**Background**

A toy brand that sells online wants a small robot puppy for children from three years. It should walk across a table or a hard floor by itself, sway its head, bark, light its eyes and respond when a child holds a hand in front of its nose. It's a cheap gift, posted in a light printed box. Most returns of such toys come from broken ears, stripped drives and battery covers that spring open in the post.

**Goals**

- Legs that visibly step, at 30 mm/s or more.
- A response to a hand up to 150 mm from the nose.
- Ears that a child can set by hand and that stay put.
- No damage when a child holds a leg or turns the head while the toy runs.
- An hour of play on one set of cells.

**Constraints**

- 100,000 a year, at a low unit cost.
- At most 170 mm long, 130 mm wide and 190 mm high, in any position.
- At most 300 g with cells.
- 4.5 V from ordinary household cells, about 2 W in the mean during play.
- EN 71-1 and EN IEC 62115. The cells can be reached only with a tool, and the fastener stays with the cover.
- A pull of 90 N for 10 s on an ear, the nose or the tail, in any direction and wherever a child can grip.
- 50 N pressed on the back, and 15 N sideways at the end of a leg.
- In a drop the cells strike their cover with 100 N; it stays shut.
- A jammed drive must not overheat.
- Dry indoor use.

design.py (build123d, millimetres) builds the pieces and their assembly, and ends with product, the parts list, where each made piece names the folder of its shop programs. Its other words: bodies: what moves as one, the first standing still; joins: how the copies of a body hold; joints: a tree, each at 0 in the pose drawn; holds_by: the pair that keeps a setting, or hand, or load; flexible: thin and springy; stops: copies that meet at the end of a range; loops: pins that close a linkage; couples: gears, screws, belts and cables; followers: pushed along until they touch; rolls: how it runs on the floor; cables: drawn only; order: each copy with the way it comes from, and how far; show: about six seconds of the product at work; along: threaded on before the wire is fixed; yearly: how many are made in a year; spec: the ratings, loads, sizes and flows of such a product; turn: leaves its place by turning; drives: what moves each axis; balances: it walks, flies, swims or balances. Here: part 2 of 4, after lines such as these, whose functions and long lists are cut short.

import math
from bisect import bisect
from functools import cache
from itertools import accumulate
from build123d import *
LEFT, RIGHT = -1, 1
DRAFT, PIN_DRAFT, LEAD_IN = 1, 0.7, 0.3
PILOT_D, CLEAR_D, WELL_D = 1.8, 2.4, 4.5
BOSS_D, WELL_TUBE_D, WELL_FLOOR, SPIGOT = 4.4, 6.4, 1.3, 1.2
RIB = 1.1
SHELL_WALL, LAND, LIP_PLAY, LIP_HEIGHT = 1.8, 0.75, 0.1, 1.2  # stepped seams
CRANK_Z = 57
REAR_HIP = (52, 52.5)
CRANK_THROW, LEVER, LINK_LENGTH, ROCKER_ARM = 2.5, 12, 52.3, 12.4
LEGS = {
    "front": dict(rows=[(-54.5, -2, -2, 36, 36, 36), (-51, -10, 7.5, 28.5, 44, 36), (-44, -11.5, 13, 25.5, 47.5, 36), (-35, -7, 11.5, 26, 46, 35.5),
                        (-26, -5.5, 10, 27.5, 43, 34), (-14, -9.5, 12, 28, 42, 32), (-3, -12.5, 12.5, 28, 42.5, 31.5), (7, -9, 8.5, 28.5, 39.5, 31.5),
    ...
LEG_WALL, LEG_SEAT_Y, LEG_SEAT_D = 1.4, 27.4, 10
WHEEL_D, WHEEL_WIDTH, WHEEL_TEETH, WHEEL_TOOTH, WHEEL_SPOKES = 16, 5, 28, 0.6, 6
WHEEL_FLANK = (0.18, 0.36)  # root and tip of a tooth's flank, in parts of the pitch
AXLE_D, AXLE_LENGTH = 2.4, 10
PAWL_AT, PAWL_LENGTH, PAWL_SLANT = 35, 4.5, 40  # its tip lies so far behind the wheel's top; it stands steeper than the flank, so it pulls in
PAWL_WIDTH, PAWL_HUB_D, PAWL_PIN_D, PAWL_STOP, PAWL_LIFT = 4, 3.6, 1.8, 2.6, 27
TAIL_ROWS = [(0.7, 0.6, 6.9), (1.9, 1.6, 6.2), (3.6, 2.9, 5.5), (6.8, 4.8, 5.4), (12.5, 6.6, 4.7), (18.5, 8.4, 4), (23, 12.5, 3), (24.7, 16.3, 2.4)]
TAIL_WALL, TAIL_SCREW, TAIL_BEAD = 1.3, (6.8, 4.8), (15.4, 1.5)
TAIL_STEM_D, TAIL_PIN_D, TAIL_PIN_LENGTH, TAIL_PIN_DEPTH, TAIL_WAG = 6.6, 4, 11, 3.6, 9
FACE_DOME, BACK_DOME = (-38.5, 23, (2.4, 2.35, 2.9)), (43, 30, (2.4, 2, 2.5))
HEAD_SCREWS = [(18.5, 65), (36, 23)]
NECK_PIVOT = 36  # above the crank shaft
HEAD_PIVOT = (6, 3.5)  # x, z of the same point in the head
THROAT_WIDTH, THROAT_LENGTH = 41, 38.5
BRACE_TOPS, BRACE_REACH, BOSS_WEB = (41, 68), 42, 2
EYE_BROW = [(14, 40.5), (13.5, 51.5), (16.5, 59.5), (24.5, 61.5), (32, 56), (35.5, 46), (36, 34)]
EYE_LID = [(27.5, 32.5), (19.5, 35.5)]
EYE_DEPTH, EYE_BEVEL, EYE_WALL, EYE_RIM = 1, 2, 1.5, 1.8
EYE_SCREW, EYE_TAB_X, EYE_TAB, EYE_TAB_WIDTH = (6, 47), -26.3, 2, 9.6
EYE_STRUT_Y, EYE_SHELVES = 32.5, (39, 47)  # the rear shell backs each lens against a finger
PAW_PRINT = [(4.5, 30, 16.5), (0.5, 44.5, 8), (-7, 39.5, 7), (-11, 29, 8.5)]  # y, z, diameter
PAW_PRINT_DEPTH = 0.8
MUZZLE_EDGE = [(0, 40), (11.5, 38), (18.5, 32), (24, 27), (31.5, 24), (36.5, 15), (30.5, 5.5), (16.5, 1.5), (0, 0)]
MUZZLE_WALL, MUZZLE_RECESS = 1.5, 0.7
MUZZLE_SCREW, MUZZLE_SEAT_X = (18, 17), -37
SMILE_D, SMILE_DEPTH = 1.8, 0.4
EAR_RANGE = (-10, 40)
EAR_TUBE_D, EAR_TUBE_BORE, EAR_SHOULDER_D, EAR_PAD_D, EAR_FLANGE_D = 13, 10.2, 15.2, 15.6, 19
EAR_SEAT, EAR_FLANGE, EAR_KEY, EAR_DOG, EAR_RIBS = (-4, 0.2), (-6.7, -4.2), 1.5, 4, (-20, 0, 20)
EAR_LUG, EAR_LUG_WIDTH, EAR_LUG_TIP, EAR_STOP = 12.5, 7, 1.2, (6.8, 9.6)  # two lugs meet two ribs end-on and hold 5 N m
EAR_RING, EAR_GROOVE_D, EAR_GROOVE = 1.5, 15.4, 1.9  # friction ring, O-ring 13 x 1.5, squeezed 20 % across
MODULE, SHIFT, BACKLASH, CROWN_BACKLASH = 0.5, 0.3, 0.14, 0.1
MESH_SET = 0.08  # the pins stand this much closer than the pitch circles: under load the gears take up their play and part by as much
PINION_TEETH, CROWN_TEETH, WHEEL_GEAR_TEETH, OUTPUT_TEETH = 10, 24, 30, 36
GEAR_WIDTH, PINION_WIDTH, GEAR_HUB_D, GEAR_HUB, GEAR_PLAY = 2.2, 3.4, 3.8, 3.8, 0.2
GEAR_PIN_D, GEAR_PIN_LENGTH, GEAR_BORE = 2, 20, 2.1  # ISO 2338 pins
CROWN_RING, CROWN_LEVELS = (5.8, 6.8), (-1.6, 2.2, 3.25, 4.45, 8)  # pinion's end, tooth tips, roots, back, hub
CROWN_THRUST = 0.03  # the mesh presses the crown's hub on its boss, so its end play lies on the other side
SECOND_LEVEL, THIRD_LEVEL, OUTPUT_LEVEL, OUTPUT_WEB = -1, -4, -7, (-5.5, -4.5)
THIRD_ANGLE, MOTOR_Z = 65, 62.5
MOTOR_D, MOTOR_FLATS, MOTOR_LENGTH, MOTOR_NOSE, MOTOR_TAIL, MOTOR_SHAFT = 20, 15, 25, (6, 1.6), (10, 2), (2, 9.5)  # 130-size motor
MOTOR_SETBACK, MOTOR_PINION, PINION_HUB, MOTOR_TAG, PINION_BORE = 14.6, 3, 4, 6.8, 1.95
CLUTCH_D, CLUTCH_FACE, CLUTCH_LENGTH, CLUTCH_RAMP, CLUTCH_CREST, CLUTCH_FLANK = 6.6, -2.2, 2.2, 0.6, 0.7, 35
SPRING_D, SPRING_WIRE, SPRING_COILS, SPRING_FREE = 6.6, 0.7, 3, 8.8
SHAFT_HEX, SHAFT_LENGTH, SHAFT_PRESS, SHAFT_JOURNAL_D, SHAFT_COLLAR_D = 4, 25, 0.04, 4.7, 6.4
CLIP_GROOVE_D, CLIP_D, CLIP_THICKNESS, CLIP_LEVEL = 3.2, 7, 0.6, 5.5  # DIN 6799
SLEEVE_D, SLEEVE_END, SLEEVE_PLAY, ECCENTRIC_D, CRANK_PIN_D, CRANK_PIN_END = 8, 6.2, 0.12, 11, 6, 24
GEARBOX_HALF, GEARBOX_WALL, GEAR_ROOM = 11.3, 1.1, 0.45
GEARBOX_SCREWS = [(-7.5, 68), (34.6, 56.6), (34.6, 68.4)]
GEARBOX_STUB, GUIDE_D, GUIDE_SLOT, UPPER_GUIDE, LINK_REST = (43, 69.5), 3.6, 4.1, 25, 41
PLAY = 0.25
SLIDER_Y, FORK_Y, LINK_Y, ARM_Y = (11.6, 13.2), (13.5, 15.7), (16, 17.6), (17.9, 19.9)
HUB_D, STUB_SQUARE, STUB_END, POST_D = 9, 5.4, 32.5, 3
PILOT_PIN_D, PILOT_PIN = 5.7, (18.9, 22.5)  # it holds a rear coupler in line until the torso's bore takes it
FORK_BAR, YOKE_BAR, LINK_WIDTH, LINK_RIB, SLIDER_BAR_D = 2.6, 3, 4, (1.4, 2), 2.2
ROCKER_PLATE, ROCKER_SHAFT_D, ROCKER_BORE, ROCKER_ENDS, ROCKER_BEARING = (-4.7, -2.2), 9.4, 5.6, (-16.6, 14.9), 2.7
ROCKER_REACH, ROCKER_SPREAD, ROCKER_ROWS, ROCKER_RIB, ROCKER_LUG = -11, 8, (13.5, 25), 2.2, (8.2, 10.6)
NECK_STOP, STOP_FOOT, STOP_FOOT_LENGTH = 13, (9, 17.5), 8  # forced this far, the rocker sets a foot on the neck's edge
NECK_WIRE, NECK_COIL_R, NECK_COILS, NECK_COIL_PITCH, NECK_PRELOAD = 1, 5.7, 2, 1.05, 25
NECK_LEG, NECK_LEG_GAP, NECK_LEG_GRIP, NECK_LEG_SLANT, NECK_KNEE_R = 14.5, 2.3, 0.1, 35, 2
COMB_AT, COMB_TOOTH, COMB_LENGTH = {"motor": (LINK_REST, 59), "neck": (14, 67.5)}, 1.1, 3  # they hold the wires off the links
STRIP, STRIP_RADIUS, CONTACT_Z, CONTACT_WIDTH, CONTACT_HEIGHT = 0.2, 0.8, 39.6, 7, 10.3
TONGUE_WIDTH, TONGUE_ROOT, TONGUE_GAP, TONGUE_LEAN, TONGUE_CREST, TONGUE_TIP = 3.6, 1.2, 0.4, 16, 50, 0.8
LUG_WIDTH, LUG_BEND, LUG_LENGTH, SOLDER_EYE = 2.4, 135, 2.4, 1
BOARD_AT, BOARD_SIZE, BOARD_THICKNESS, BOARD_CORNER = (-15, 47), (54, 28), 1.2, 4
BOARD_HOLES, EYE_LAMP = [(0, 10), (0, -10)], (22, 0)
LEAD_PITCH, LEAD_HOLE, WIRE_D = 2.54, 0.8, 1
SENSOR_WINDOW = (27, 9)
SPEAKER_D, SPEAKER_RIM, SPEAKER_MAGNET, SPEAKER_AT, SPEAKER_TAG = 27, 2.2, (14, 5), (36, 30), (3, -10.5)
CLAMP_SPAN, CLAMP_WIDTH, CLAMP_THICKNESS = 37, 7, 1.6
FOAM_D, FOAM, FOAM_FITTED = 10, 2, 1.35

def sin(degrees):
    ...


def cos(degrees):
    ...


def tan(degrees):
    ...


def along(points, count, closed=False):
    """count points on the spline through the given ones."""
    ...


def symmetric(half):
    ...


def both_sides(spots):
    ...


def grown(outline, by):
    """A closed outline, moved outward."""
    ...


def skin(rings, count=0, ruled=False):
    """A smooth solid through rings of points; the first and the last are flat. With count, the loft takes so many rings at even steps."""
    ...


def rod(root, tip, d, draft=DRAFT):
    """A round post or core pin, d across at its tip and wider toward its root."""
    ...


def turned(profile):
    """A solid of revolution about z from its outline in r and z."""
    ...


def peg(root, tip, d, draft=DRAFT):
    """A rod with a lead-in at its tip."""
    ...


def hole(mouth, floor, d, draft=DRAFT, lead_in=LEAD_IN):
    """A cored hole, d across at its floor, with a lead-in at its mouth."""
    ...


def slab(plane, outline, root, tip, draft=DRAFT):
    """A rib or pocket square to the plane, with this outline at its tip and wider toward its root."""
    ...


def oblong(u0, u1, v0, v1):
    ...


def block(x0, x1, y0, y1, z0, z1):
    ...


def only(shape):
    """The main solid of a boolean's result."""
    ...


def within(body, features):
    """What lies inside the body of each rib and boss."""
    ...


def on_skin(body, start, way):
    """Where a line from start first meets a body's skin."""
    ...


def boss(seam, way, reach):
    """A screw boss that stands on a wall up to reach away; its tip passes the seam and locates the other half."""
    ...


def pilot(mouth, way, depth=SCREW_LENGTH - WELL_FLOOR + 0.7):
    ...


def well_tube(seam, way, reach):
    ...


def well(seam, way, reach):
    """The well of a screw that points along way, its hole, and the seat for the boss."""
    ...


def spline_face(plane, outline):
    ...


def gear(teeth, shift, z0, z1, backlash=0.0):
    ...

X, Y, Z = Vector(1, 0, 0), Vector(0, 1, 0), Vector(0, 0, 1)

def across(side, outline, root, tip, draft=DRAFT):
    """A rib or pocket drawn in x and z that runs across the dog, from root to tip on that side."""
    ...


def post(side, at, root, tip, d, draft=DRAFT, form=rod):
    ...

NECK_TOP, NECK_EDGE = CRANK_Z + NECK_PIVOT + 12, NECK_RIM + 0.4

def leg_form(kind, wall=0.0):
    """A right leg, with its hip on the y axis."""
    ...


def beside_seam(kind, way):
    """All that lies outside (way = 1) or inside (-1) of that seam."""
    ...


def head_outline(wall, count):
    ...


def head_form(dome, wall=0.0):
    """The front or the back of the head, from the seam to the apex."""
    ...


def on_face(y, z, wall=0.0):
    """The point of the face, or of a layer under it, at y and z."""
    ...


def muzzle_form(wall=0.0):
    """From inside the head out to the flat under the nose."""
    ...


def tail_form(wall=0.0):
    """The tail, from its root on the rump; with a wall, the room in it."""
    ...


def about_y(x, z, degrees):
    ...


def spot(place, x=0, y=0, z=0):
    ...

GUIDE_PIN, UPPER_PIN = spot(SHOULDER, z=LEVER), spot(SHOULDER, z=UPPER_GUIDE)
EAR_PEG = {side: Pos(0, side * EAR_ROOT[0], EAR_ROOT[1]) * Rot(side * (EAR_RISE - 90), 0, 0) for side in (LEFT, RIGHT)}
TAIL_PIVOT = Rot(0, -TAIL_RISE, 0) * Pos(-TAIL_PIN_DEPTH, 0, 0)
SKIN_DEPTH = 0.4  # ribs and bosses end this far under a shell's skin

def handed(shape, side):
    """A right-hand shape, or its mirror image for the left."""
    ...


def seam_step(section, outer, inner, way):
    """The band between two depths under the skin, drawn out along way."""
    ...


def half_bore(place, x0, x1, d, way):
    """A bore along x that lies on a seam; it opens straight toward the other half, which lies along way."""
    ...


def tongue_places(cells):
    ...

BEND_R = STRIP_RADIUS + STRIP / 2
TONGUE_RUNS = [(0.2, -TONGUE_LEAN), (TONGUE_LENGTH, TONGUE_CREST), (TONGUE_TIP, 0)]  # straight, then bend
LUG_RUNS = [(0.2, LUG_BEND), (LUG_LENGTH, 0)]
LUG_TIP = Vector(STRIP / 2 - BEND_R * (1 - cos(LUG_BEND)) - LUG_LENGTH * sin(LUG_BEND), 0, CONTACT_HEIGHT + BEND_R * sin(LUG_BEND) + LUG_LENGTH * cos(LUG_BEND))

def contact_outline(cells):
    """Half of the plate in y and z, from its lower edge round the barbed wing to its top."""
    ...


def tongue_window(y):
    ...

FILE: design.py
def finger(y, root, width, runs):
    """A bent finger of the contact's strip, rising from the plate."""
    with BuildPart() as strip:
        with BuildSketch(Plane.XZ.offset(-y)):
            with BuildLine():
                at, heading = Vector(STRIP / 2, root), 90
                for straight, bend in runs:
                    way = Vector(cos(heading), sin(heading))
                    at = Line(at, at + way * straight) @ 1
                    if bend:
                        at, heading = JernArc(at, way, BEND_R, bend) @ 1, heading + bend
            trace(line_width=STRIP)
        extrude(amount=width / 2, both=True)
    return strip.part.solid()


def contact(cells):
    """A plate with a sprung tongue for each cell; its barbed wings are pressed down the tray's T-slot from the roof.
    x = 0 on the end wall's inner face, z = 0 on the plate's lower edge."""
    half, root = contact_outline(cells), CONTACT_HEIGHT - LUG_RUNS[0][0]
    with BuildPart() as plate:
        with BuildSketch(Plane.YZ):
            Polygon(*half, *((-y, z) for y, z in half[::-1]), align=None)
            for y in tongue_places(cells):
                Polygon(*tongue_window(y), align=None, mode=Mode.SUBTRACT)
            if cells == 1:
                with Locations((0, root)):
                    Rectangle(LUG_WIDTH + 2 * TONGUE_GAP, 5, align=(Align.CENTER, Align.MIN), mode=Mode.SUBTRACT)
        extrude(amount=STRIP)
        add([finger(y, TONGUE_ROOT, TONGUE_WIDTH, TONGUE_RUNS) for y in tongue_places(cells)])
        if cells == 1:
            way, out = Vector(-sin(LUG_BEND), 0, cos(LUG_BEND)), Vector(cos(LUG_BEND), 0, sin(LUG_BEND))
            eye = LUG_TIP - way * (LUG_LENGTH / 2)
            add(finger(0, root, LUG_WIDTH, LUG_RUNS))
            add(rod(eye - out * STRIP, eye + out * STRIP, SOLDER_EYE, 0), mode=Mode.SUBTRACT)
    return plate.part


def make_single_contact():
    return contact(1)


def make_double_contact():
    return contact(2)


# ---------------------------------------------------------------- gearbox

def centres(*teeth):
    return MODULE * sum(teeth) / 2 - MESH_SET


OUTPUT_AT = (0, CRANK_Z)
THIRD_AT = (centres(OUTPUT_TEETH, PINION_TEETH) * cos(THIRD_ANGLE), CRANK_Z + centres(OUTPUT_TEETH, PINION_TEETH) * sin(THIRD_ANGLE))
SECOND_AT = (THIRD_AT[0] + math.sqrt(centres(WHEEL_GEAR_TEETH, PINION_TEETH) ** 2 - (THIRD_AT[1] - MOTOR_Z) ** 2), MOTOR_Z)
CROWN_AT = (SECOND_AT[0] + centres(WHEEL_GEAR_TEETH, PINION_TEETH), MOTOR_Z)
MOTOR_X = CROWN_AT[0] + MOTOR_SETBACK
GEAR_ENDS = {CROWN_AT: (CROWN_LEVELS[0], CROWN_LEVELS[-1]),
             **{at: (level - PINION_WIDTH, level + GEAR_WIDTH + GEAR_HUB) for at, level in ((SECOND_AT, SECOND_LEVEL), (THIRD_AT, THIRD_LEVEL))}}
OUTPUT_ROOM, WHEEL_ROOM = (MODULE * (teeth / 2 + 1 - SHIFT) + GEAR_ROOM for teeth in (OUTPUT_TEETH, WHEEL_GEAR_TEETH))
MOTOR_PLANE = Plane((MOTOR_X, 0, MOTOR_Z), x_dir=(0, -1, 0), z_dir=(-1, 0, 0))


def gearbox_form(side, wall, root=0.0):
    """The case round the gears and the motor; wall is how far it stands off them."""
    tip = GEARBOX_HALF - GEARBOX_WALL + wall
    return [post(side, OUTPUT_AT, root, tip, 2 * (OUTPUT_ROOM + wall)), post(side, THIRD_AT, root, tip, 2 * (WHEEL_ROOM + wall)),
            across(side, oblong(THIRD_AT[0], MOTOR_X + MOTOR_LENGTH + wall, MOTOR_Z - WHEEL_ROOM - wall, MOTOR_Z + WHEEL_ROOM + wall), root, tip)]


def motor_can(play=0.0):
    return Solid.make_cylinder(MOTOR_D / 2 + play, MOTOR_LENGTH, Plane.XY.offset(-MOTOR_LENGTH)).intersect(
        block(-MOTOR_D, MOTOR_D, -MOTOR_FLATS / 2 - play, MOTOR_FLATS / 2 + play, -MOTOR_LENGTH, 0)).solid()


def gearbox_notches(side):
    """The openings for the motor's nose, and for its tail and terminals."""
    end = MOTOR_X + MOTOR_LENGTH
    return [rod((MOTOR_X - 2, 0, MOTOR_Z), (MOTOR_X + 1, 0, MOTOR_Z), MOTOR_NOSE[0] + 0.1, 0),
            across(side, oblong(end - 1, end + 3, MOTOR_Z - MOTOR_TAIL[0] / 2 - 0.1, MOTOR_Z + MOTOR_TAIL[0] / 2 + 0.1), -1, 8.3)]


def lane(k, wires):
    """How far wire k lies from the middle of its comb."""
    return (k - (wires - 1) / 2) * (WIRE_D + COMB_TOOTH)


def comb_teeth():
    (x, z), (u, v), half = COMB_AT["motor"], COMB_AT["neck"], COMB_LENGTH / 2
    return [*(oblong(x - half, x + half, z + lane(k, 4) - COMB_TOOTH / 2, z + lane(k, 4) + COMB_TOOTH / 2) for k in range(4)),
            *(oblong(u + lane(k, 5) - COMB_TOOTH / 2, u + lane(k, 5) + COMB_TOOTH / 2, v - half, v + half) for k in range(5))]


def under_pilot(side):
    """The room under the stem of a rear coupler's pilot, where the battery tray lies."""
    bottom, end = MOTOR_Z - WHEEL_ROOM - GEARBOX_WALL - 0.2, PILOT_PIN[0]
    outline = [(-side, 45), (side * end, 45), (side * end, bottom - end * tan(PIN_DRAFT)), (-side, bottom + tan(PIN_DRAFT))]
    return slab(Plane.YZ, outline, REAR_HIP[0] - PILOT_PIN_D / 2 - 0.5, REAR_HIP[0] + PILOT_PIN_D / 2 + 0.5, 0)


def gearbox_half(side):
    floor = GEARBOX_HALF - GEARBOX_WALL
    lug, seams = GEARBOX_SCREWS[0], [Vector(x, 0, z) for x, z in GEARBOX_SCREWS]
    with BuildPart() as case:
        add(gearbox_form(side, GEARBOX_WALL))
        web = [(lug[0], lug[1] + 2.6), (THIRD_AT[0] - 4, THIRD_AT[1] + 6), OUTPUT_AT, (lug[0] - 1.5, lug[1] - 6)]
        add([post(side, lug, 0, GEARBOX_HALF, WELL_TUBE_D + 0.2), across(side, web, 0, GEARBOX_HALF)])
        add(post(side, REAR_HIP, 0, PILOT_PIN[1], PILOT_PIN_D, PIN_DRAFT, peg).cut(under_pilot(side), post(side, REAR_HIP, PILOT_PIN[1] + 0.1, PILOT_PIN[0] + RIB, 3)))
        if side == LEFT:
            # a pillar for the slider's upper guide
            upper = (UPPER_PIN.X, UPPER_PIN.Z)
            add([post(side, upper, 0, GEARBOX_HALF, GUIDE_D + 2), across(side, oblong(upper[0] - 1.5, upper[0] + 1.5, THIRD_AT[1], upper[1]), 0, GEARBOX_HALF)])
            add(post(side, upper, GEARBOX_HALF - 0.3, SLIDER_Y[1] + 2, GUIDE_D, form=peg))
            add(post(side, upper, -0.1, floor, GUIDE_D - 0.3), mode=Mode.SUBTRACT)
        add(gearbox_form(side, 0, -0.1), mode=Mode.SUBTRACT)
        # bulkhead and cradles of the motor
        for x in (MOTOR_X - RIB - 0.2, MOTOR_X + 5, MOTOR_X + MOTOR_LENGTH - 6):
            add(across(side, oblong(x, x + RIB, MOTOR_Z - WHEEL_ROOM - 0.5, MOTOR_Z + WHEEL_ROOM + 0.5), floor + 0.3, 0))
        add([motor_can(0.05).moved(MOTOR_PLANE.location), *gearbox_notches(side)], mode=Mode.SUBTRACT)
        # bosses of the gear pins, and the crank's bearing
        for at, ends in GEAR_ENDS.items():
            tip = abs(ends[side == LEFT]) + (CROWN_THRUST if (at, side) == (CROWN_AT, LEFT) else GEAR_PLAY)
            add(post(side, at, floor + 0.3, tip, 2 * GEAR_PIN_D + 0.4))
            add(post(side, at, tip, GEAR_PIN_LENGTH / 2 + 0.1, GEAR_PIN_D - 0.02, PIN_DRAFT, hole), mode=Mode.SUBTRACT)
        add(post(side, OUTPUT_AT, floor + 0.3, 0.6 - OUTPUT_LEVEL, SLEEVE_D + 2.5))
        add(post(side, OUTPUT_AT, GEARBOX_HALF, 0.5 - OUTPUT_LEVEL, SLEEVE_D + SLEEVE_PLAY, 0, hole), mode=Mode.SUBTRACT)
        # the front coupler's guide pin and the rear stub, which both end in the torso
        add([post(side, at, GEARBOX_HALF - 0.3, tip, GUIDE_D, form=peg)
             for at, tip in (((GUIDE_PIN.X, GUIDE_PIN.Z), LINK_Y[0] + 2.6), (GEARBOX_STUB, GEARBOX_HALF + 3))])
        if side == LEFT:
            add([boss(seam, -Y, floor + 0.3) for seam in seams])
            corners = [oblong(x - 1.5, MOTOR_X - RIB, MOTOR_Z + way * (WHEEL_ROOM + 0.4), z - way * 1.5) for (x, z), way in zip(GEARBOX_SCREWS[1:], (-1, 1))]
            add([across(side, corner, floor + 0.3, 0) for corner in corners])
            add([pilot(seam + Y * SPIGOT, -Y, floor + SPIGOT) for seam in seams], mode=Mode.SUBTRACT)
            # a rib that the side link lies on while the torso is open, as it does on the comb on the right
            add(across(side, oblong(LINK_REST - RIB / 2, LINK_REST + RIB / 2, MOTOR_Z - 3.5, MOTOR_Z + 3.5), GEARBOX_HALF - 0.3, LINK_Y[0] - LINK_RIB[1] - 0.4, 0))
        else:
            # combs for the wires, and a rib that backs the front coupler as the slider does on the left
            backing = oblong(GUIDE_PIN.X - 4.5, GUIDE_PIN.X + 4.5, GUIDE_PIN.Z - RIB / 2, GUIDE_PIN.Z + RIB / 2)
            add([across(side, outline, GEARBOX_HALF - 0.3, SLIDER_Y[1], 0) for outline in (backing, *comb_teeth())])
            add([well_tube(seam, -Y, floor + 0.3) for seam in seams[1:]])
            add([cut for seam in seams for cut in well(seam, -Y, GEARBOX_HALF + 1)], mode=Mode.SUBTRACT)
    return only(case.part)


def make_left_gearbox():
    return gearbox_half(LEFT)


def make_right_gearbox():
    return gearbox_half(RIGHT)


def bore(d, z0=-40, z1=40):
    return rod((0, 0, z0), (0, 0, z1), d, 0)


def make_motor_pinion():
    """Pressed on flush with the shaft's end; the plain hub runs between the gearbox's screw tubes."""
    with BuildPart() as pinion:
        add([gear(PINION_TEETH, SHIFT, 0, MOTOR_PINION), rod((0, 0, 0), Z * -PINION_HUB, GEAR_HUB_D - 0.1)])
        add(hole(Z * -PINION_HUB, Z * MOTOR_PINION, PINION_BORE, 0, 0.2), mode=Mode.SUBTRACT)
    return pinion.part


def crown_tooth():
    """A face gear's tooth: at each radius, the rack that the motor's pinion rolls on."""
    _, tip, root, *_ = CROWN_LEVELS
    pitch = MODULE * PINION_TEETH / 2
    sections = []
    for radius in CROWN_RING:
        rolling = radius * PINION_TEETH / CROWN_TEETH
        angle = math.acos(pitch * cos(20) / rolling)
        pinion = 2 * rolling * (MODULE * (math.pi / 2 + 2 * SHIFT * tan(20)) / (2 * pitch) + tan(20) - math.radians(20) - math.tan(angle) + angle)
        half = lambda z: (2 * math.pi * radius / CROWN_TEETH - pinion - CROWN_BACKLASH) / 2 + (z - rolling) * math.tan(angle)
        sections.append(Wire.make_polygon([(radius, way * half(z), z) for way, z in ((-1, tip), (1, tip), (1, root), (-1, root))]))
    return Solid.make_loft(sections, ruled=True)


def make_crown_gear():
    end, _, root, back, hub = CROWN_LEVELS
    with BuildPart() as crown:
        with BuildSketch(Plane.XY.offset(root)):
            Circle(CROWN_RING[1] + 0.1)
        extrude(amount=back - root)
        with PolarLocations(0, CROWN_TEETH, start_angle=180 / CROWN_TEETH):
            add(crown_tooth())
        add([gear(PINION_TEETH, SHIFT, end, root), rod(Z * back, Z * hub, GEAR_HUB_D + 0.6)])
        add(hole(Z * end, Z * hub, GEAR_BORE, 0, 0.2), mode=Mode.SUBTRACT)
    return crown.part


def make_compound_gear():
    with BuildPart() as compound:
        add([gear(WHEEL_GEAR_TEETH, -SHIFT, 0, GEAR_WIDTH, BACKLASH), gear(PINION_TEETH, SHIFT, -PINION_WIDTH, 0)])
        add(rod((0, 0, GEAR_WIDTH), (0, 0, GEAR_WIDTH + GEAR_HUB), GEAR_HUB_D))
        add(hole(Z * -PINION_WIDTH, Z * (GEAR_WIDTH + GEAR_HUB), GEAR_BORE, 0, 0.2), mode=Mode.SUBTRACT)
    return compound.part


def clutch_ramps():
    """Two crossed ridges. Against the spring's 13 N and the dog's friction on the hexagon, their flanks lift it at 0.04 to 0.08 N m."""
    ridge = both_sides([(CLUTCH_CREST / 2, CLUTCH_FACE - CLUTCH_RAMP)]) + both_sides([(CLUTCH_CREST / 2 + CLUTCH_RAMP / tan(CLUTCH_FLANK), CLUTCH_FACE)])[::-1]
    return [slab(plane, ridge, -CLUTCH_D, CLUTCH_D, 0) for plane in (Plane.XZ, Plane.YZ)]


def hexagon(across_flats):
    return [(across_flats / 2 / cos(30) * cos(a), across_flats / 2 / cos(30) * sin(a)) for a in range(0, 360, 60)]


def output_dish():
    """The hollow in the output gear that takes the shaft's collar and the end of the right crank."""
    return rod(Z * (OUTPUT_LEVEL - 0.1), Z * OUTPUT_WEB[0], 2 * OUTPUT_ROOM - 6.4)


def make_output_gear():
    with BuildPart() as output:
        add([gear(OUTPUT_TEETH, -SHIFT, OUTPUT_LEVEL, OUTPUT_LEVEL + GEAR_WIDTH, BACKLASH), bore(2 * OUTPUT_ROOM - 4.6, *OUTPUT_WEB)])
        add(bore(CLUTCH_D, OUTPUT_WEB[1], CLUTCH_FACE))
        add([*clutch_ramps(), output_dish(), hole(Z * OUTPUT_WEB[0], Z * CLUTCH_FACE, SHAFT_JOURNAL_D + 0.1, 0, 0.2)], mode=Mode.SUBTRACT)
    return output.part


def make_clutch_dog():
    with BuildPart() as dog:
        add([bore(CLUTCH_D + 1, CLUTCH_FACE, CLUTCH_FACE + CLUTCH_LENGTH), *clutch_ramps()])
        add(bore(CLUTCH_D), mode=Mode.INTERSECT)
        add(bore(SHAFT_JOURNAL_D + 0.2, z1=CLUTCH_FACE), mode=Mode.SUBTRACT)
        add(slab(Plane.XY, hexagon(SHAFT_HEX + 0.15), CLUTCH_FACE, CLUTCH_FACE + CLUTCH_LENGTH, 0), mode=Mode.SUBTRACT)
    return dog.part


SPRING_FITTED = CLIP_LEVEL - CLUTCH_FACE - CLUTCH_LENGTH


def make_clutch_spring():
    with BuildPart() as spring:
        with BuildSketch():
            Circle(SPRING_D / 2)
            Circle(SPRING_D / 2 - SPRING_WIRE, mode=Mode.SUBTRACT)
        extrude(amount=SPRING_FITTED)
    return spring.part


SHAFT_END, SHAFT_CORNER, JOURNAL_END = SHAFT_LENGTH / 2, SHAFT_HEX / 2 / cos(30), CLUTCH_FACE - 0.2
SHAFT_BLANK = [(SHAFT_HEX / 2 - 0.1, -SHAFT_END), (SHAFT_CORNER, 0.4 - SHAFT_END), (SHAFT_CORNER, -SLEEVE_END), (SHAFT_COLLAR_D / 2, -SLEEVE_END),
               (SHAFT_COLLAR_D / 2, OUTPUT_WEB[0]), (SHAFT_JOURNAL_D / 2, OUTPUT_WEB[0]), (SHAFT_JOURNAL_D / 2, JOURNAL_END), (SHAFT_CORNER, JOURNAL_END),
               (SHAFT_CORNER, SHAFT_END - 0.4), (SHAFT_HEX / 2 - 0.1, SHAFT_END)]
SHAFT_FLATS = [(-SHAFT_END, -SLEEVE_END), (JOURNAL_END, SHAFT_END)]
CLIP_GROOVE = (CLIP_LEVEL - 0.1, CLIP_LEVEL + CLIP_THICKNESS)


def make_crank_shaft():
    """Hexagonal, with a round journal for the output gear. Its collar and its clip take the clutch spring's push, which so stays off the cranks."""
    with BuildPart() as shaft:
        add(turned(SHAFT_BLANK))
        for ends in SHAFT_FLATS:
            add(bore(SLEEVE_D, *ends).cut(slab(Plane.XY, hexagon(SHAFT_HEX), -20, 20, 0)), mode=Mode.SUBTRACT)
        add(bore(SLEEVE_D, *CLIP_GROOVE).cut(bore(CLIP_GROOVE_D)), mode=Mode.SUBTRACT)
    return shaft.part


CRANK_CHEEK = (GEARBOX_HALF + 0.15, FORK_Y[0] - 0.2)


def make_crank():
    inner, outer = CRANK_CHEEK
    with BuildPart() as crank:
        add(peg(Z * inner, Z * SLEEVE_END, SLEEVE_D - 0.06, 0.5))
        add([peg((0, CRANK_THROW, inner), (0, CRANK_THROW, outer), ECCENTRIC_D, 0), peg((0, CRANK_THROW, SLIDER_Y[1]), (0, CRANK_THROW, CRANK_PIN_END), CRANK_PIN_D)])
        # the seat is stretched by 1 %; its corners are rounded clear of the shaft's, so they start no crack
        with BuildSketch(Plane.XY.offset(SLEEVE_END)):
            Polygon(*hexagon(SHAFT_HEX - SHAFT_PRESS), align=None)
            with PolarLocations(SHAFT_CORNER - 0.3, 6):
                Circle(0.4)
        extrude(amount=SHAFT_END - SLEEVE_END, mode=Mode.SUBTRACT)
        add(hole(Z * SLEEVE_END, Z * (SLEEVE_END + 0.4), SHAFT_HEX - 0.2, 0, 0.35), mode=Mode.SUBTRACT)
        add(rod((0, CRANK_THROW, CRANK_PIN_END + 0.1), (0, CRANK_THROW, FORK_Y[1]), 2.6), mode=Mode.SUBTRACT)
    return crank.part


# ---------------------------------------------------------------- levers; z counts outward from the dog's middle

def square(size):
    return oblong(-size / 2, size / 2, -size / 2, size / 2)


def slot_hole(centre, length, width, angle, mouth, back):
    """A slot through a plate, with a lead-in on the face at mouth."""
    with BuildPart() as cut:
        for level, more in ((mouth, LEAD_IN), (mouth + math.copysign(LEAD_IN, back - mouth), 0), (back, 0)):
            with BuildSketch(Plane.XY.offset(level)):
                with Locations(centre):
                    SlotCenterToCenter(length, width + 2 * more, rotation=angle)
        loft(ruled=True)
    return cut.part.solid()


def hip_hub(root):
    """A coupler's journal and the square that the leg sits on."""
    stub = slab(Plane.XY, square(STUB_SQUARE), LEG_SEAT_Y, STUB_END - LEAD_IN)
    return [peg((0, 0, root), (0, 0, LEG_SEAT_Y), HUB_D), stub, slab(Plane.XY, square(STUB_SQUARE - 2 * LEAD_IN), STUB_END - LEAD_IN, STUB_END, 45)]


def make_front_coupler():
    travel = 2 * CRANK_THROW + 0.6
    with BuildPart() as coupler:
        with BuildSketch(Plane.XY.offset(FORK_Y[0])):
            Circle(ECCENTRIC_D / 2)
            Rectangle(GUIDE_SLOT + 2 * FORK_BAR, LEVER, align=(Align.CENTER, Align.MIN))
            with Locations((0, LEVER)):
                Ellipse(GUIDE_SLOT / 2 + FORK_BAR, (travel + GUIDE_SLOT) / 2 + 1.5)
        extrude(amount=FORK_Y[1] - FORK_Y[0])
        chamfer(coupler.faces().sort_by(Axis.Z)[-1].outer_wire().edges(), 0.8)  # clears the root of the neck
        add(hip_hub(FORK_Y[1]))
        add(slot_hole((0, LEVER), travel, GUIDE_SLOT, 90, *FORK_Y), mode=Mode.SUBTRACT)
        add([hole((0, 0, FORK_Y[0]), (0, 0, CRANK_PIN_END + 0.5), CRANK_PIN_D + PLAY), pilot(Z * STUB_END, -Z, 6.6)], mode=Mode.SUBTRACT)
    return coupler.part


def make_rear_coupler():
    with BuildPart() as coupler:
        with BuildSketch(Plane.XY.offset(ARM_Y[0])):
            Circle(HUB_D / 2 + 1.3)
            Trapezoid(HUB_D + 2, LEVER, 90 - math.degrees(math.atan((HUB_D - POST_D) / 2 / LEVER)), align=(Align.CENTER, Align.MIN))
            with Locations((0, LEVER)):
                Circle(POST_D / 2 + 1.2)
        extrude(amount=ARM_Y[1] - ARM_Y[0])
        add([*hip_hub(ARM_Y[1]), peg((0, LEVER, ARM_Y[0]), (0, LEVER, GEARBOX_HALF + 0.7), POST_D)])
        add([hole((0, 0, ARM_Y[0]), (0, 0, CRANK_PIN_END + 0.5), PILOT_PIN_D + 0.4, lead_in=0.5), pilot(Z * STUB_END, -Z, 6.6)], mode=Mode.SUBTRACT)
    return coupler.part

def make_side_link():
    eyes = [((0, 0), HUB_D + 0.45 + PLAY, HUB_D + 3.6), ((LINK_LENGTH, 0), POST_D + 0.2 + PLAY, 6)]
    with BuildPart() as link:
        with BuildSketch():
            Rectangle(LINK_LENGTH, LINK_WIDTH, align=(Align.MIN, Align.CENTER))
            for at, _, outer in eyes:
                with Locations(at):
                    Circle(outer / 2)
        extrude(amount=LINK_Y[1] - LINK_Y[0])
        # the large eye goes over its hub and the small one takes its post, so their lead-ins face opposite ways
        for (at, inner, _), faces in zip(eyes, ((0, LINK_Y[1] - LINK_Y[0]), (LINK_Y[1] - LINK_Y[0], 0))):
            add(hole((*at, faces[0]), (*at, faces[1]), inner, 0), mode=Mode.SUBTRACT)
        # a rib on the inner side, so that the clutch slips before the link buckles
        with BuildSketch():
            with Locations((HUB_D, 0)):
                Rectangle(LINK_LENGTH - HUB_D - POST_D, LINK_RIB[0], align=(Align.MIN, Align.CENTER))
        extrude(amount=-LINK_RIB[1])
    return link.part


def make_neck_slider():
    """A yoke on the left crank's eccentric; the round bar at its top lies between the legs of the neck spring."""
    yoke, width, level = ECCENTRIC_D + PLAY, GUIDE_SLOT + 3.6, sum(SLIDER_Y) / 2
    low = UPPER_GUIDE - CRANK_THROW
    with BuildPart() as slider:
        with BuildSketch(Plane.XY.offset(SLIDER_Y[0])):
            RectangleRounded(2 * CRANK_THROW + yoke + 3.4, yoke + 2 * YOKE_BAR, 7.5)
            Rectangle(width, NECK_PIVOT, align=(Align.CENTER, Align.MIN))
        extrude(amount=SLIDER_Y[1] - SLIDER_Y[0])
        add([slot_hole((0, 0), 2 * CRANK_THROW + 0.2, yoke, 0, *SLIDER_Y), slot_hole((0, LEVER), 2 * CRANK_THROW, GUIDE_SLOT, 90, *SLIDER_Y),
             slot_hole((0, (low + NECK_PIVOT + 1) / 2), NECK_PIVOT + 1 - low, GUIDE_SLOT, 90, *SLIDER_Y)], mode=Mode.SUBTRACT)
        add(rod((-width / 2, NECK_PIVOT, level), (width / 2, NECK_PIVOT, level), SLIDER_BAR_D, 0))
    return slider.part


def rocker_screw_seams():
    return [Vector(ROCKER_REACH, side * ROCKER_SPREAD, z) for z in ROCKER_ROWS for side in (LEFT, RIGHT)]


def rocker_rib(a, b):
    """A rib on the front of the rocker's plate, between two points in y and z; it deepens toward the shaft, up to the neck's bearing."""
    start, end = Vector(*a), Vector(*b)
    beside = Vector(start.Y - end.Y, end.X - start.X).normalized() * (ROCKER_RIB / 2)
    deep, shallow = ROCKER_ENDS[0] + ROCKER_BEARING + 0.8, ROCKER_REACH + 0.4
    rib = slab(Plane.YZ, [tuple(p)[:2] for p in (start - beside, end - beside, end + beside, start + beside)], ROCKER_PLATE[0], deep)
    return rib.cut(slab(Plane.XZ, [(deep - 1, 4), (shallow, ROCKER_ROWS[0] - 2), (shallow, 40), (deep - 1, 40)], -20, 20, 0)).solid()


def rocker_foot(side):
    """The outline in y and z of the foot that lies flat on the neck's edge at the stop."""
    corners = oblong(*STOP_FOOT, NECK_EDGE, NECK_EDGE + ROCKER_RIB)
    return [(side * (y * cos(NECK_STOP) - z * sin(NECK_STOP)), y * sin(NECK_STOP) + z * cos(NECK_STOP)) for y, z in corners]


def make_neck_rocker():
    (low, high), (front, back), lug = ROCKER_ROWS, ROCKER_PLATE, WELL_TUBE_D + 1
    hub, half = ROCKER_SHAFT_D / 2 + 0.6, NECK_LEG_GAP / 2
    ribs = [((0, 0), (0, high)), *(((-ROCKER_SPREAD, z), (ROCKER_SPREAD, z)) for z in ROCKER_ROWS)]
    ribs += [((y, z), (side * ROCKER_SPREAD, low)) for side in (LEFT, RIGHT) for y, z in ((side * 3.3, 1), (side * ROCKER_SPREAD, high))]
    gusset = [*grown(rocker_foot(RIGHT), -0.3)[:3], (ROCKER_SPREAD + lug / 2, high)]
    with BuildPart() as rocker:
        with BuildSketch(Plane.YZ.offset(front)):
            Circle(hub)
            Polygon((hub - 0.3, 0), (ROCKER_SPREAD + 2, low), (-ROCKER_SPREAD - 2, low), (0.3 - hub, 0), align=None)
            with Locations((0, (low + high) / 2)):
                RectangleRounded(2 * ROCKER_SPREAD + lug, high - low + lug, lug / 2)
            Polygon((0, 4.5), (-ROCKER_LUG[1], half + 0.5), (-ROCKER_LUG[1], -half - 0.5), (0, -4.5), align=None)
            Polygon(*gusset, *((-y, z) for y, z in gusset[::-1]), align=None)
        extrude(amount=back - front)
        # the feet of the end stops, under the plate's gussets
        add([slab(Plane.YZ, rocker_foot(side), back, back + way * STOP_FOOT_LENGTH / 2) for side in (LEFT, RIGHT) for way in (-1, 1)])
        add([peg(X * root, X * end, ROCKER_SHAFT_D, PIN_DRAFT) for root, end in zip(ROCKER_PLATE, ROCKER_ENDS)])
        add([*(rocker_rib(*ends) for ends in ribs), *(well_tube(seam, -X, front - seam.X) for seam in rocker_screw_seams())])
        # the lug between the legs of the neck spring
        add([block(back, 2, -ROCKER_LUG[0], -ROCKER_LUG[1], -half, half),
             slab(Plane.YZ, oblong(0.5 - ROCKER_LUG[1], -0.5 - ROCKER_LUG[0], 0.5 - half, half - 0.5), 2, 2.5, 45)])
        add([rod(X * (end + math.copysign(0.1, end)), X * root, ROCKER_BORE, PIN_DRAFT) for root, end in zip(ROCKER_PLATE, ROCKER_ENDS)], mode=Mode.SUBTRACT)
        add([cut for seam in rocker_screw_seams() for cut in well(seam, -X, 14)], mode=Mode.SUBTRACT)
    return rocker.part


NECK_LEG_Z, NECK_WRAP = (NECK_LEG_GAP + NECK_WIRE) / 2 - NECK_LEG_GRIP, 360 * NECK_COILS + 180 + 2 * NECK_LEG_SLANT
NECK_SLOPE = (NECK_COIL_R * cos(NECK_LEG_SLANT) - NECK_LEG_Z - NECK_KNEE_R * (1 - cos(NECK_LEG_SLANT))) / sin(NECK_LEG_SLANT)
NECK_TINE = NECK_LEG - (NECK_COIL_R + NECK_KNEE_R) * sin(NECK_LEG_SLANT) - NECK_SLOPE * cos(NECK_LEG_SLANT)
NECK_SPRING_X = ROCKER_PLATE[1] + NECK_WIRE / 2 + 0.2


def make_neck_spring():
    """Coiled round the rocker's shaft, with one leg over its lug and one under it."""
    rise = NECK_COIL_PITCH * NECK_WRAP / 360
    with BuildPart() as spring:
        for x, way in ((NECK_SPRING_X, 1), (NECK_SPRING_X + rise, -1)):
            tip = Vector(x, -NECK_LEG, way * NECK_LEG_Z)
            knee = tip + Y * (NECK_TINE + NECK_KNEE_R * tan(NECK_LEG_SLANT / 2))
            with BuildLine() as leg:
                FilletPolyline(tip, knee, (x, -NECK_COIL_R * sin(NECK_LEG_SLANT - 3), way * NECK_COIL_R * cos(NECK_LEG_SLANT - 3)), radius=NECK_KNEE_R)
            with BuildSketch(Plane(tip, z_dir=Y)):
                Circle(NECK_WIRE / 2)
            sweep(path=leg.line)
        with BuildSketch(Plane.YZ.offset(NECK_SPRING_X - NECK_WIRE / 2 - 0.02)):
            Circle(NECK_COIL_R + NECK_WIRE / 2 + 0.02)
            Circle(NECK_COIL_R - NECK_WIRE / 2 - 0.02, mode=Mode.SUBTRACT)
        extrude(amount=rise + NECK_WIRE + 0.04)
    return spring.part


# ---------------------------------------------------------------- legs and tail

WHEEL_ROOM_HALF = WHEEL_WIDTH / 2 + 0.4


def wheel_slot(kind):
    x, y, z = LEGS[kind]["wheel"]
    return post(RIGHT, (x, z), y - WHEEL_ROOM_HALF, y + WHEEL_ROOM_HALF, WHEEL_D + 1.2, 0)


def at_tooth(along_rim, outward):
    """A point in x and z from the wheel's axle, given from the root of the flank that the pawl stands against."""
    r = WHEEL_D / 2 - WHEEL_TOOTH + outward
    return Vector(r * sin(PAWL_AT) + along_rim * cos(PAWL_AT), r * cos(PAWL_AT) - along_rim * sin(PAWL_AT))


PAWL_PIVOT = at_tooth(PAWL_LENGTH * cos(PAWL_SLANT), PAWL_LENGTH * sin(PAWL_SLANT))


def pawl_pin(kind):
    x, y, z = LEGS[kind]["wheel"]
    return Vector(x + PAWL_PIVOT.X, y, z + PAWL_PIVOT.Y)


def make_pawl():
    """Its weight lays it in the wheel's teeth: it rides over them forward and props the wheel backward, however the leg leans."""
    outline = [(0.03, 0.02), (0.28, 0.02), (1.1, 0.9), (3.9, 1.6), (2.6, 4.1), (0.2, 2), (-0.5, 1)]
    with BuildPart() as pawl:
        with BuildSketch():
            Polygon(*(tuple(at_tooth(*corner) - PAWL_PIVOT)[:2] for corner in outline), align=None)
            Circle(PAWL_HUB_D / 2)
        extrude(amount=PAWL_WIDTH / 2, both=True)
        Cylinder(PAWL_PIN_D / 2 + PLAY / 2, PAWL_WIDTH, mode=Mode.SUBTRACT)
    return pawl.part


@cache
def leg_shell(kind, way):
    """The outer (way = 1) or inner (-1) shell of a right leg."""
    leg = LEGS[kind]
    wheel_x, wheel_y, wheel_z = leg["wheel"]
    seam, far = Vector(leg["screw"]), wheel_y + way * 14
    pin, cheek = pawl_pin(kind), wheel_y + way * (PAWL_WIDTH / 2 + 0.2)
    front, back = wheel_x - AXLE_D - 0.2, wheel_x + AXLE_D + 0.2
    bearing = [(front, wheel_z - 7), (back, wheel_z - 7), (back, wheel_z + 1), (back - 1.4, wheel_z + AXLE_D), (front + 1.4, wheel_z + AXLE_D), (front, wheel_z + 1)]
    with BuildPart() as shell:
        add(leg_form(kind))
        add(beside_seam(kind, way), mode=Mode.INTERSECT)
        add(leg_form(kind, LEG_WALL), mode=Mode.SUBTRACT)
        add(wheel_slot(kind), mode=Mode.SUBTRACT)
        # the axle's bearing, the pawl's boss, and the bosses of both screws
        ribs = [across(RIGHT, bearing, far, wheel_y + way * (WHEEL_ROOM_HALF - 0.2)), post(RIGHT, (pin.X, pin.Z), far, cheek, PAWL_PIN_D + (1 if way > 0 else 2)),
                across(RIGHT, oblong(pin.X, pin.X + 6, pin.Z - RIB / 2, pin.Z + RIB / 2), far, cheek + way * 0.3)]
        ribs += [boss(seam, Y, 14), post(RIGHT, (0, 0), 46, STUB_END, WELL_TUBE_D)] if way > 0 else [well_tube(seam, Y, 14)]
        add(within(leg_form(kind, SKIN_DEPTH), ribs))
        if way > 0:
            # the pawl's pin, and a rib that keeps the pawl from falling over when the dog lies on its back
            add(peg(pin + Y * (PAWL_WIDTH / 2 + 0.5), pin - Y * (PAWL_WIDTH / 2 + 1.6), PAWL_PIN_D, 0))
            add(within(leg_form(kind, SKIN_DEPTH), [across(RIGHT, oblong(pin.X - 3.2, pin.X + 6, pin.Z + PAWL_STOP, pin.Z + PAWL_STOP + 1), far, wheel_y + 0.3)]))
            holes = [pilot(seam - Y * SPIGOT, Y, on_skin(leg_form(kind, LEG_WALL), seam, Y).Y - seam.Y + SPIGOT - 0.3),
                     post(RIGHT, (0, 0), 46, STUB_END + WELL_FLOOR, WELL_D), post(RIGHT, (0, 0), STUB_END - 1, STUB_END + 2, CLEAR_D, 0)]
        else:
            add(post(RIGHT, (0, 0), LEG_SEAT_Y, STUB_END + 1, LEG_SEAT_D))
            holes = [*well(seam, Y, 14), across(RIGHT, square(STUB_SQUARE + 0.06), LEG_SEAT_Y - 0.1, STUB_END),
                     post(RIGHT, (0, 0), STUB_END + 2, STUB_END, WELL_TUBE_D + 0.2, 0), post(RIGHT, (pin.X, pin.Z), cheek, cheek - 1.8, PAWL_PIN_D + 0.1, 0, hole)]
        axle = post(RIGHT, (wheel_x, wheel_z), wheel_y + way * (WHEEL_ROOM_HALF - 0.2), wheel_y + way * (AXLE_LENGTH / 2 + 0.4), AXLE_D + 0.2, 0, hole)
        add([*holes, axle], mode=Mode.SUBTRACT)
    return only(shell.part)


def make_right_front_leg():
    return leg_shell("front", 1)


def make_right_front_inner_leg():
    return leg_shell("front", -1)


def make_right_rear_leg():
    return leg_shell("rear", 1)


def make_right_rear_inner_leg():
    return leg_shell("rear", -1)


def make_left_front_leg():
    return handed(make_right_front_leg(), LEFT)


def make_left_front_inner_leg():
    return handed(make_right_front_inner_leg(), LEFT)


def make_left_rear_leg():
    return handed(make_right_rear_leg(), LEFT)


def make_left_rear_inner_leg():
    return handed(make_right_rear_inner_leg(), LEFT)


def make_wheel():
    tip, root, pitch = WHEEL_D / 2, WHEEL_D / 2 - WHEEL_TOOTH, 360 / WHEEL_TEETH
    foot, crest = WHEEL_FLANK
    tread = [(r * cos(pitch * (k + part)), r * sin(pitch * (k + part)))
             for k in range(WHEEL_TEETH) for r, part in ((root, foot), (tip, crest), (tip, 1 - crest), (root, 1 - foot))]
    with BuildPart() as wheel:
        with BuildSketch():
            Polygon(*tread, align=None)
        extrude(amount=WHEEL_WIDTH / 2, both=True)
        for way in (1, -1):
            with BuildSketch(Plane.XY.offset(way * RIB / 2)):
                Circle(root - 1)
                Circle(AXLE_D / 2 + 0.7, mode=Mode.SUBTRACT)
                with PolarLocations(tip / 2, WHEEL_SPOKES, start_angle=90):
                    Rectangle(tip, 1, mode=Mode.SUBTRACT)
            extrude(amount=way * WHEEL_WIDTH, mode=Mode.SUBTRACT)
        Cylinder(AXLE_D / 2, AXLE_LENGTH)
    return wheel.part


TAIL_SEAM = Vector(TAIL_SCREW[0], 0.6, TAIL_SCREW[1])


def tail_half(side):
    (bead_d, bead), end, r = TAIL_BEAD, TAIL_PIN_LENGTH / 2, TAIL_PIN_D / 2
    root = TAIL_PIN_DEPTH + math.hypot(*TAIL_ROWS[0][:2])
    with BuildPart() as half:
        add(tail_form())
        # the bead round the root, the stem and its cross pin
        disc = rod(spot(TAIL_PIVOT, root - 0.1), spot(TAIL_PIVOT, root - 0.1 + bead), bead_d, 0)
        add(disc.fillet(bead / 2 - 0.1, disc.edges().filter_by(GeomType.CIRCLE)))
        add([rod(spot(TAIL_PIVOT, -1), spot(TAIL_PIVOT, root + 0.5), TAIL_STEM_D, 0),
             turned([(r - 0.8, -end), (r, 0.8 - end), (r, end - 0.8), (r - 0.8, end)]).moved(TAIL_PIVOT)])
        # hollow from the stem to the tip, but for the screw's boss on a cross rib
        width = RIB if side == LEFT else 3
        boss_and_rib = [post(side, TAIL_SCREW, 8, -1, BOSS_D if side == LEFT else WELL_TUBE_D),
                        across(side, oblong(-width / 2, width / 2, -8, 8), 8, -1).moved(about_y(*TAIL_SCREW, -25))]
        add(tail_form(TAIL_WALL).cut(*boss_and_rib), mode=Mode.SUBTRACT)
        add(rod(spot(TAIL_PIVOT, 1.6), spot(TAIL_PIVOT, root + 2), TAIL_STEM_D - 3, 0), mode=Mode.SUBTRACT)
        add(block(-20, 40, 0, -side * 10, -20, 30), mode=Mode.SUBTRACT)
        # a peg near the tip keeps the halves in line
        tip = TAIL_ROWS[-1][:2]
        if side == LEFT:
            add([rod(TAIL_SEAM - Y, TAIL_SEAM + Y * SPIGOT, BOSS_D), post(RIGHT, tip, -0.5, 1, 1.4, 0)])
            add(pilot(TAIL_SEAM + Y * SPIGOT, -Y), mode=Mode.SUBTRACT)
        else:
            add([*well(TAIL_SEAM, -Y, 8), rod(TAIL_SEAM - Y, TAIL_SEAM, BOSS_D + 0.2, 0), post(RIGHT, tip, -0.5, 1.2, 1.5, 0)], mode=Mode.SUBTRACT)
    return only(half.part)


def make_left_tail():
    return tail_half(LEFT)


def make_right_tail():
    return tail_half(RIGHT)


# ---------------------------------------------------------------- head

BOARD_PLANE = Plane((BOARD_AT[0], 0, BOARD_AT[1]), x_dir=Y, z_dir=X)


def head_seam(depth):
    return spline_face(Plane.YZ, head_outline(depth, 36))


def head_screw_seams():
    return [Vector(0, y, z) for y, z in both_sides(HEAD_SCREWS)]


def head_notches(dome):
    """The throat, and the bores of the ears with the grooves of their rings, all on the seam."""
    middle_x = HEAD_PIVOT[0] - 0.2
    throat = Solid.extrude(Face(Wire([Edge.make_ellipse(THROAT_WIDTH / 2, THROAT_LENGTH / 2, Plane((middle_x, 0, -8), x_dir=Y, z_dir=Z))])), Z * 16)
    notches = [throat, *(half_bore(root * Rot(0, -90, 0), -5, top, d, Z * math.copysign(1, dome[0]))
                         for root in EAR_PEG.values() for top, d in ((4, EAR_TUBE_D + PLAY), (EAR_SEAT[0] + EAR_GROOVE, EAR_GROOVE_D)))]
    return notches + [block(-1, middle_x, -THROAT_WIDTH / 2 - 0.05, THROAT_WIDTH / 2 + 0.05, -8, 8)] * (dome == BACK_DOME)


def ear_seats(dome):
    """A flat inside for the hub's flange, and a low pad outside for the ear."""
    way = math.copysign(1, dome[0])
    flats = [slab(Plane.YZ, oblong(-EAR_FLANGE_D / 2 - 0.3, EAR_FLANGE_D / 2 + 0.3, EAR_SEAT[0], 2), way * 20, 0, PIN_DRAFT).moved(root) for root in EAR_PEG.values()]
    pads = [bore(EAR_PAD_D, -1.5, EAR_SEAT[1] - 0.1).intersect(block(0, way * 10, -10, 10, -10, 10)).solid().moved(root) for root in EAR_PEG.values()]
    return [*within(head_form(dome, SKIN_DEPTH), flats), *pads]


def ear_stops(dome):
    """Ribs whose ends meet the hubs' lugs; the one nearer the crown is joined to the screw boss under it."""
    way, swing, stops = math.copysign(1, dome[0]), (EAR_RANGE[1] - EAR_RANGE[0]) / 2, []
    start = lambda y: way * (y * tan(swing) + EAR_LUG_WIDTH / 2 / cos(swing))
    for side, root in EAR_PEG.items():
        for hand in (-1, 1):
            near, far = EAR_STOP
            rib = slab(Plane.YZ, oblong(hand * near, hand * far, EAR_FLANGE[0] - 2.4 * (hand == -side), 1), way * 30, way * 6, PIN_DRAFT)
            ahead = slab(Plane.XY, [(0, hand * 5), (start(5), hand * 5), (start(12), hand * 12), (0, hand * 12)], -12, 3, 0)
            stops.append(rib.cut(ahead).moved(root))
    return stops


def eye_outline(by=0.0):
    """The brow and the lid of the right eye, moved outward."""
    outline = grown([*along(EYE_BROW, 19), *along([EYE_BROW[-1], *EYE_LID, EYE_BROW[0]], 10)[1:-1]], by)
    return outline[:19], [*outline[18:], outline[0]]


def eye_wire(by, place):
    return Wire([Edge.make_spline([place(y, z) for y, z in line], parameters=list(range(len(line)))) for line in eye_outline(by)])


def eye_blank():
    """The right lens's outline, drawn through the face with draft."""
    return Solid.make_loft([eye_wire((x + 20) * tan(DRAFT) - 0.1, lambda y, z: Vector(x, y, z)) for x in (-45, -10)], ruled=True)


@cache
def eye_bevel():
    """The bevel round the right eye, from the face down to the lens."""
    wires = [eye_wire(EYE_BEVEL + 0.5, lambda y, z: Vector(-45, y, z)), eye_wire(EYE_BEVEL, lambda y, z: on_face(y, z, -0.2)),
             eye_wire(0, lambda y, z: on_face(y, z, EYE_DEPTH)), eye_wire(0.5, lambda y, z: Vector(-10, y, z))]
    return Solid.make_loft(wires, ruled=True)


def muzzle_socket(play):
    """The muzzle's edge, drawn through the face's skin about square to it."""
    edge = along(symmetric(MUZZLE_EDGE), 48, closed=True)
    above, below = [], []
    for at, beside in zip(grown(edge, play), grown(edge, play + 0.1)):
        point = on_face(*at)
        slope = (on_face(*beside) - point).normalized()
        inward = (X - slope * slope.X).normalized() - slope / 3
        above.append(point - inward * 0.4)
        below.append(point + inward * 1.2)
    mouth = [Vector(-70, p.Y * 1.2, FACE_DOME[1] + (p.Z - FACE_DOME[1]) * 1.2) for p in above]
    return skin([mouth, above, below, [Vector(-15, p.Y, p.Z) for p in below]], ruled=True)


def muzzle_seats():
    return [Vector(MUZZLE_SEAT_X, y, z) for y, z in both_sides([MUZZLE_SCREW])]


def rocker_bosses():
    return [seam + Vector(HEAD_PIVOT[0], 0, HEAD_PIVOT[1]) for seam in rocker_screw_seams()]


def make_face_shell():
    room = head_form(FACE_DOME, SHELL_WALL)
    to_wall = lambda mouth: mouth.X - on_skin(room, mouth, -X).X
    mouths = [BOARD_PLANE.from_local_coords(at) for at in BOARD_HOLES] + [Vector(EYE_TAB_X, y, z) for y, z in both_sides([EYE_SCREW])]
    left, right, upper, _ = rocker_bosses()
    with BuildPart() as shell:
        add(head_form(FACE_DOME))
        add(room, mode=Mode.SUBTRACT)
        add([handed(eye_bevel(), side) for side in (LEFT, RIGHT)], mode=Mode.SUBTRACT)
        add(muzzle_socket(0.05).cut(head_form(FACE_DOME, MUZZLE_RECESS)), mode=Mode.SUBTRACT)
        add(ear_seats(FACE_DOME))
        add(seam_step(head_seam, LAND + LIP_PLAY, SHELL_WALL - 0.05, X * LIP_HEIGHT))
        add(head_notches(FACE_DOME), mode=Mode.SUBTRACT)
        # bosses for the rear shell, the neck rocker, the board and the eyes, and the stops of the ears
        closing = [boss(seam, -X, to_wall(seam) + 3) for seam in head_screw_seams()]
        ribs = closing + [boss(seam, -X, 36) for seam in rocker_bosses()]
        ribs += [*(rod(mouth - X * 26, mouth, BOSS_D) for mouth in mouths), *ear_stops(FACE_DOME)]
        ribs += [slab(Plane.YZ, oblong(left.Y, right.Y, left.Z - RIB / 2, left.Z + RIB / 2), -40, left.X - 3)]
        ribs += [slab(Plane.YZ, oblong(seam.Y - RIB / 2, seam.Y + RIB / 2, -5, seam.Z), -40, HEAD_PIVOT[0] - THROAT_LENGTH / 2 - 3) for seam in (left, right)]
        ribs += [slab(Plane.YZ, oblong(seam.Y - BOSS_WEB / 2, seam.Y + BOSS_WEB / 2, seam.Z, upper.Z), -40, seam.X - 0.2, PIN_DRAFT) for seam in (left, right)]
        # braces that spread the neck's load from the upper bosses over the brow and the cheeks, stepped under the board and the eyes' tabs
        ribs += [slab(Plane.YZ, oblong(seam.Y - RIB / 2, seam.Y + RIB / 2, upper.Z, top), -40, x, PIN_DRAFT)
                 for seam in (left, right) for top, x in zip(BRACE_TOPS, (BOARD_AT[0] - 1, EYE_TAB_X - 0.3))]
        ribs += [slab(Plane.YZ, oblong(seam.Y, math.copysign(BRACE_REACH, seam.Y), upper.Z - RIB / 2, upper.Z + RIB / 2), -40, BOARD_AT[0] - 3, PIN_DRAFT)
                 for seam in (left, right)]
        add(within(head_form(FACE_DOME, SHELL_WALL - 0.5), ribs))
        # the tips of the closing bosses pass the seam and seat in the rear shell's wells
        add(within(Solid.extrude(head_seam(SHELL_WALL), X * SPIGOT), closing))
        # cups that carry the muzzle
        add([rod(on_face(seat.Y, seat.Z, SHELL_WALL - 0.4) + X * 0.6, seat - X * WELL_FLOOR, WELL_TUBE_D) for seat in muzzle_seats()])
        holes = [pilot(seam + X * SPIGOT, -X, min(to_wall(seam) - 0.5, 15)) for seam in head_screw_seams() + rocker_bosses()]
        holes += [pilot(mouth, -X, min(to_wall(mouth), 15)) for mouth in mouths]
        holes += [rod((-42, seam.Y, seam.Z), seam - X * 15.3, 2) for seam in rocker_bosses()]
        holes += [cut for seat in muzzle_seats() for cut in (rod(seat + X * 8, seat, WELL_D), rod(seat + X, seat - X * 2, CLEAR_D, 0))]
        holes += [rod((-42, 0, SENSOR_WINDOW[0]), (-34, 0, SENSOR_WINDOW[0]), SENSOR_WINDOW[1], 0)]
        add(holes, mode=Mode.SUBTRACT)
    return only(shell.part)


def clamp_mouths():
    return [Vector(SPEAKER_AT[0] - SPEAKER_MAGNET[1] - FOAM_FITTED, side * CLAMP_SPAN / 2, SPEAKER_AT[1]) for side in (LEFT, RIGHT)]


def sound_slot():
    """A slit along the lower edge of the paw print's large pad."""
    y, z, d = PAW_PRINT[0]
    arc = lambda r, angles: [Vector(38, y + r * cos(a), z + r * sin(a)) for a in angles]
    outer, inner = arc(d / 2 - 0.1, (205, 250, 295)), arc(d / 2 - 1.2, (295, 250, 205))
    edges = [Edge.make_three_point_arc(*outer), Edge.make_line(outer[2], inner[0]), Edge.make_three_point_arc(*inner), Edge.make_line(inner[2], outer[0])]
    return Solid.extrude(Face(Wire(edges)), X * 8)


def make_rear_head_shell():
    seat_x, seat_z = SPEAKER_AT
    on_axis = lambda x: (x, 0, seat_z)
    with BuildPart() as shell:
        add(head_form(BACK_DOME))
        add(head_form(BACK_DOME, SHELL_WALL), mode=Mode.SUBTRACT)
        add([rod((46, y, z), (38, y, z), d, 0).cut(head_form(BACK_DOME, PAW_PRINT_DEPTH)).solid() for y, z, d in PAW_PRINT], mode=Mode.SUBTRACT)
        add(sound_slot(), mode=Mode.SUBTRACT)
        add(ear_seats(BACK_DOME))
        # screw wells, the speaker's seat with the clamp's bosses, the stops of the ears and the shelves behind the eyes
        seat = rod(on_axis(44), on_axis(seat_x - SPEAKER_RIM), SPEAKER_D + 2.4)
        seat = seat.cut(rod(on_axis(30), on_axis(seat_x), SPEAKER_D + 0.1), rod(on_axis(30), on_axis(45), SPEAKER_D - 1.4))
        ribs = [seat, *(well_tube(seam, -X, 40) for seam in head_screw_seams()), *(rod(mouth + X * 14, mouth, BOSS_D) for mouth in clamp_mouths())]
        ribs += ear_stops(BACK_DOME)
        ribs += [slab(Plane.YZ, oblong(side * (EYE_STRUT_Y - 2), side * 46, z - RIB / 2, z + RIB / 2), 34, 0.1, PIN_DRAFT) for z in EYE_SHELVES for side in (LEFT, RIGHT)]
        add(within(head_form(BACK_DOME, PAW_PRINT_DEPTH + 0.4), ribs))
        add(seam_step(head_seam, LAND, SHELL_WALL + 0.1, X * (LIP_HEIGHT + LIP_PLAY)), mode=Mode.SUBTRACT)
        add(head_notches(BACK_DOME), mode=Mode.SUBTRACT)
        add([*(cut for seam in head_screw_seams() for cut in well(seam, -X, 40)), *(pilot(mouth, X) for mouth in clamp_mouths())], mode=Mode.SUBTRACT)
    return only(shell.part)


EYE_LEG_Y = EYE_BROW[1][0]


def make_right_eye():
    (y, z), half = EYE_SCREW, EYE_TAB_WIDTH / 2
    with BuildPart() as eye:
        add(eye_blank())
        add(head_form(FACE_DOME, EYE_DEPTH), mode=Mode.INTERSECT)
        # hollow behind, but for a leg that carries the screw's tab
        leg = slab(Plane.YZ, oblong(y, EYE_LEG_Y + 1.8, z - half - 0.2, z + half + 0.2), -40, EYE_TAB_X + EYE_TAB)
        add(head_form(FACE_DOME, EYE_DEPTH + EYE_WALL).cut(leg), mode=Mode.SUBTRACT)
        # the rim is cut square where the face falls away
        rim = zip(*(eye_outline(by)[0][5:] for by in (0, 1.5, -2)))
        add(Solid.make_loft([Wire.make_polygon([(x, *outer), (x, *inner), (-10, *inner), (-10, *outer)])
                             for at, outer, inner in rim for x in [on_face(*at, EYE_DEPTH).X + EYE_RIM]]), mode=Mode.SUBTRACT)
        with BuildSketch(Plane.YZ.offset(EYE_TAB_X)):
            with Locations((y, z)):
                Circle(2.8)
                Polygon((0, -2.6), (6, -half), (EYE_LEG_Y + 0.8 - y, -half), (EYE_LEG_Y + 0.8 - y, half), (6, half), (0, 2.6), align=None)
                Circle(CLEAR_D / 2, mode=Mode.SUBTRACT)
        extrude(amount=EYE_TAB)
        strut = oblong(EYE_STRUT_Y - RIB / 2, EYE_STRUT_Y + RIB / 2, EYE_SHELVES[0] - 2, EYE_SHELVES[1] + 2)
        add(within(head_form(FACE_DOME, EYE_DEPTH + 0.5), [slab(Plane.YZ, strut, -30, -0.1, PIN_DRAFT)]))
    return only(eye.part)


def make_left_eye():
    return handed(make_right_eye(), LEFT)


def groove(line, fade, both=False):
    """A round groove along a line on the muzzle; it runs out at its last point if fade, or at both ends."""
    form, rings = muzzle_form(), []
    spots = [on_skin(form, (-70, y, z), X) for y, z in along(line, 3 * len(line) + 1)]
    for k, point in enumerate(spots):
        way = (spots[min(k + 1, len(spots) - 1)] - spots[max(k - 1, 0)]).normalized()
        out = max(form.faces(), key=lambda face: face.area).normal_at(point)
        out = (out - way * out.dot(way)).normalized()
        part = k / (len(spots) - 1)
        lift = SMILE_D / 2 - SMILE_DEPTH + 0.55 * fade * ((2 * part - 1) ** 4 if both else part ** 8)
        rings.append([point + out * lift + (out * cos(a) + way.cross(out) * sin(a)) * (SMILE_D / 2) for a in range(0, 360, 45)])
    return skin(rings)
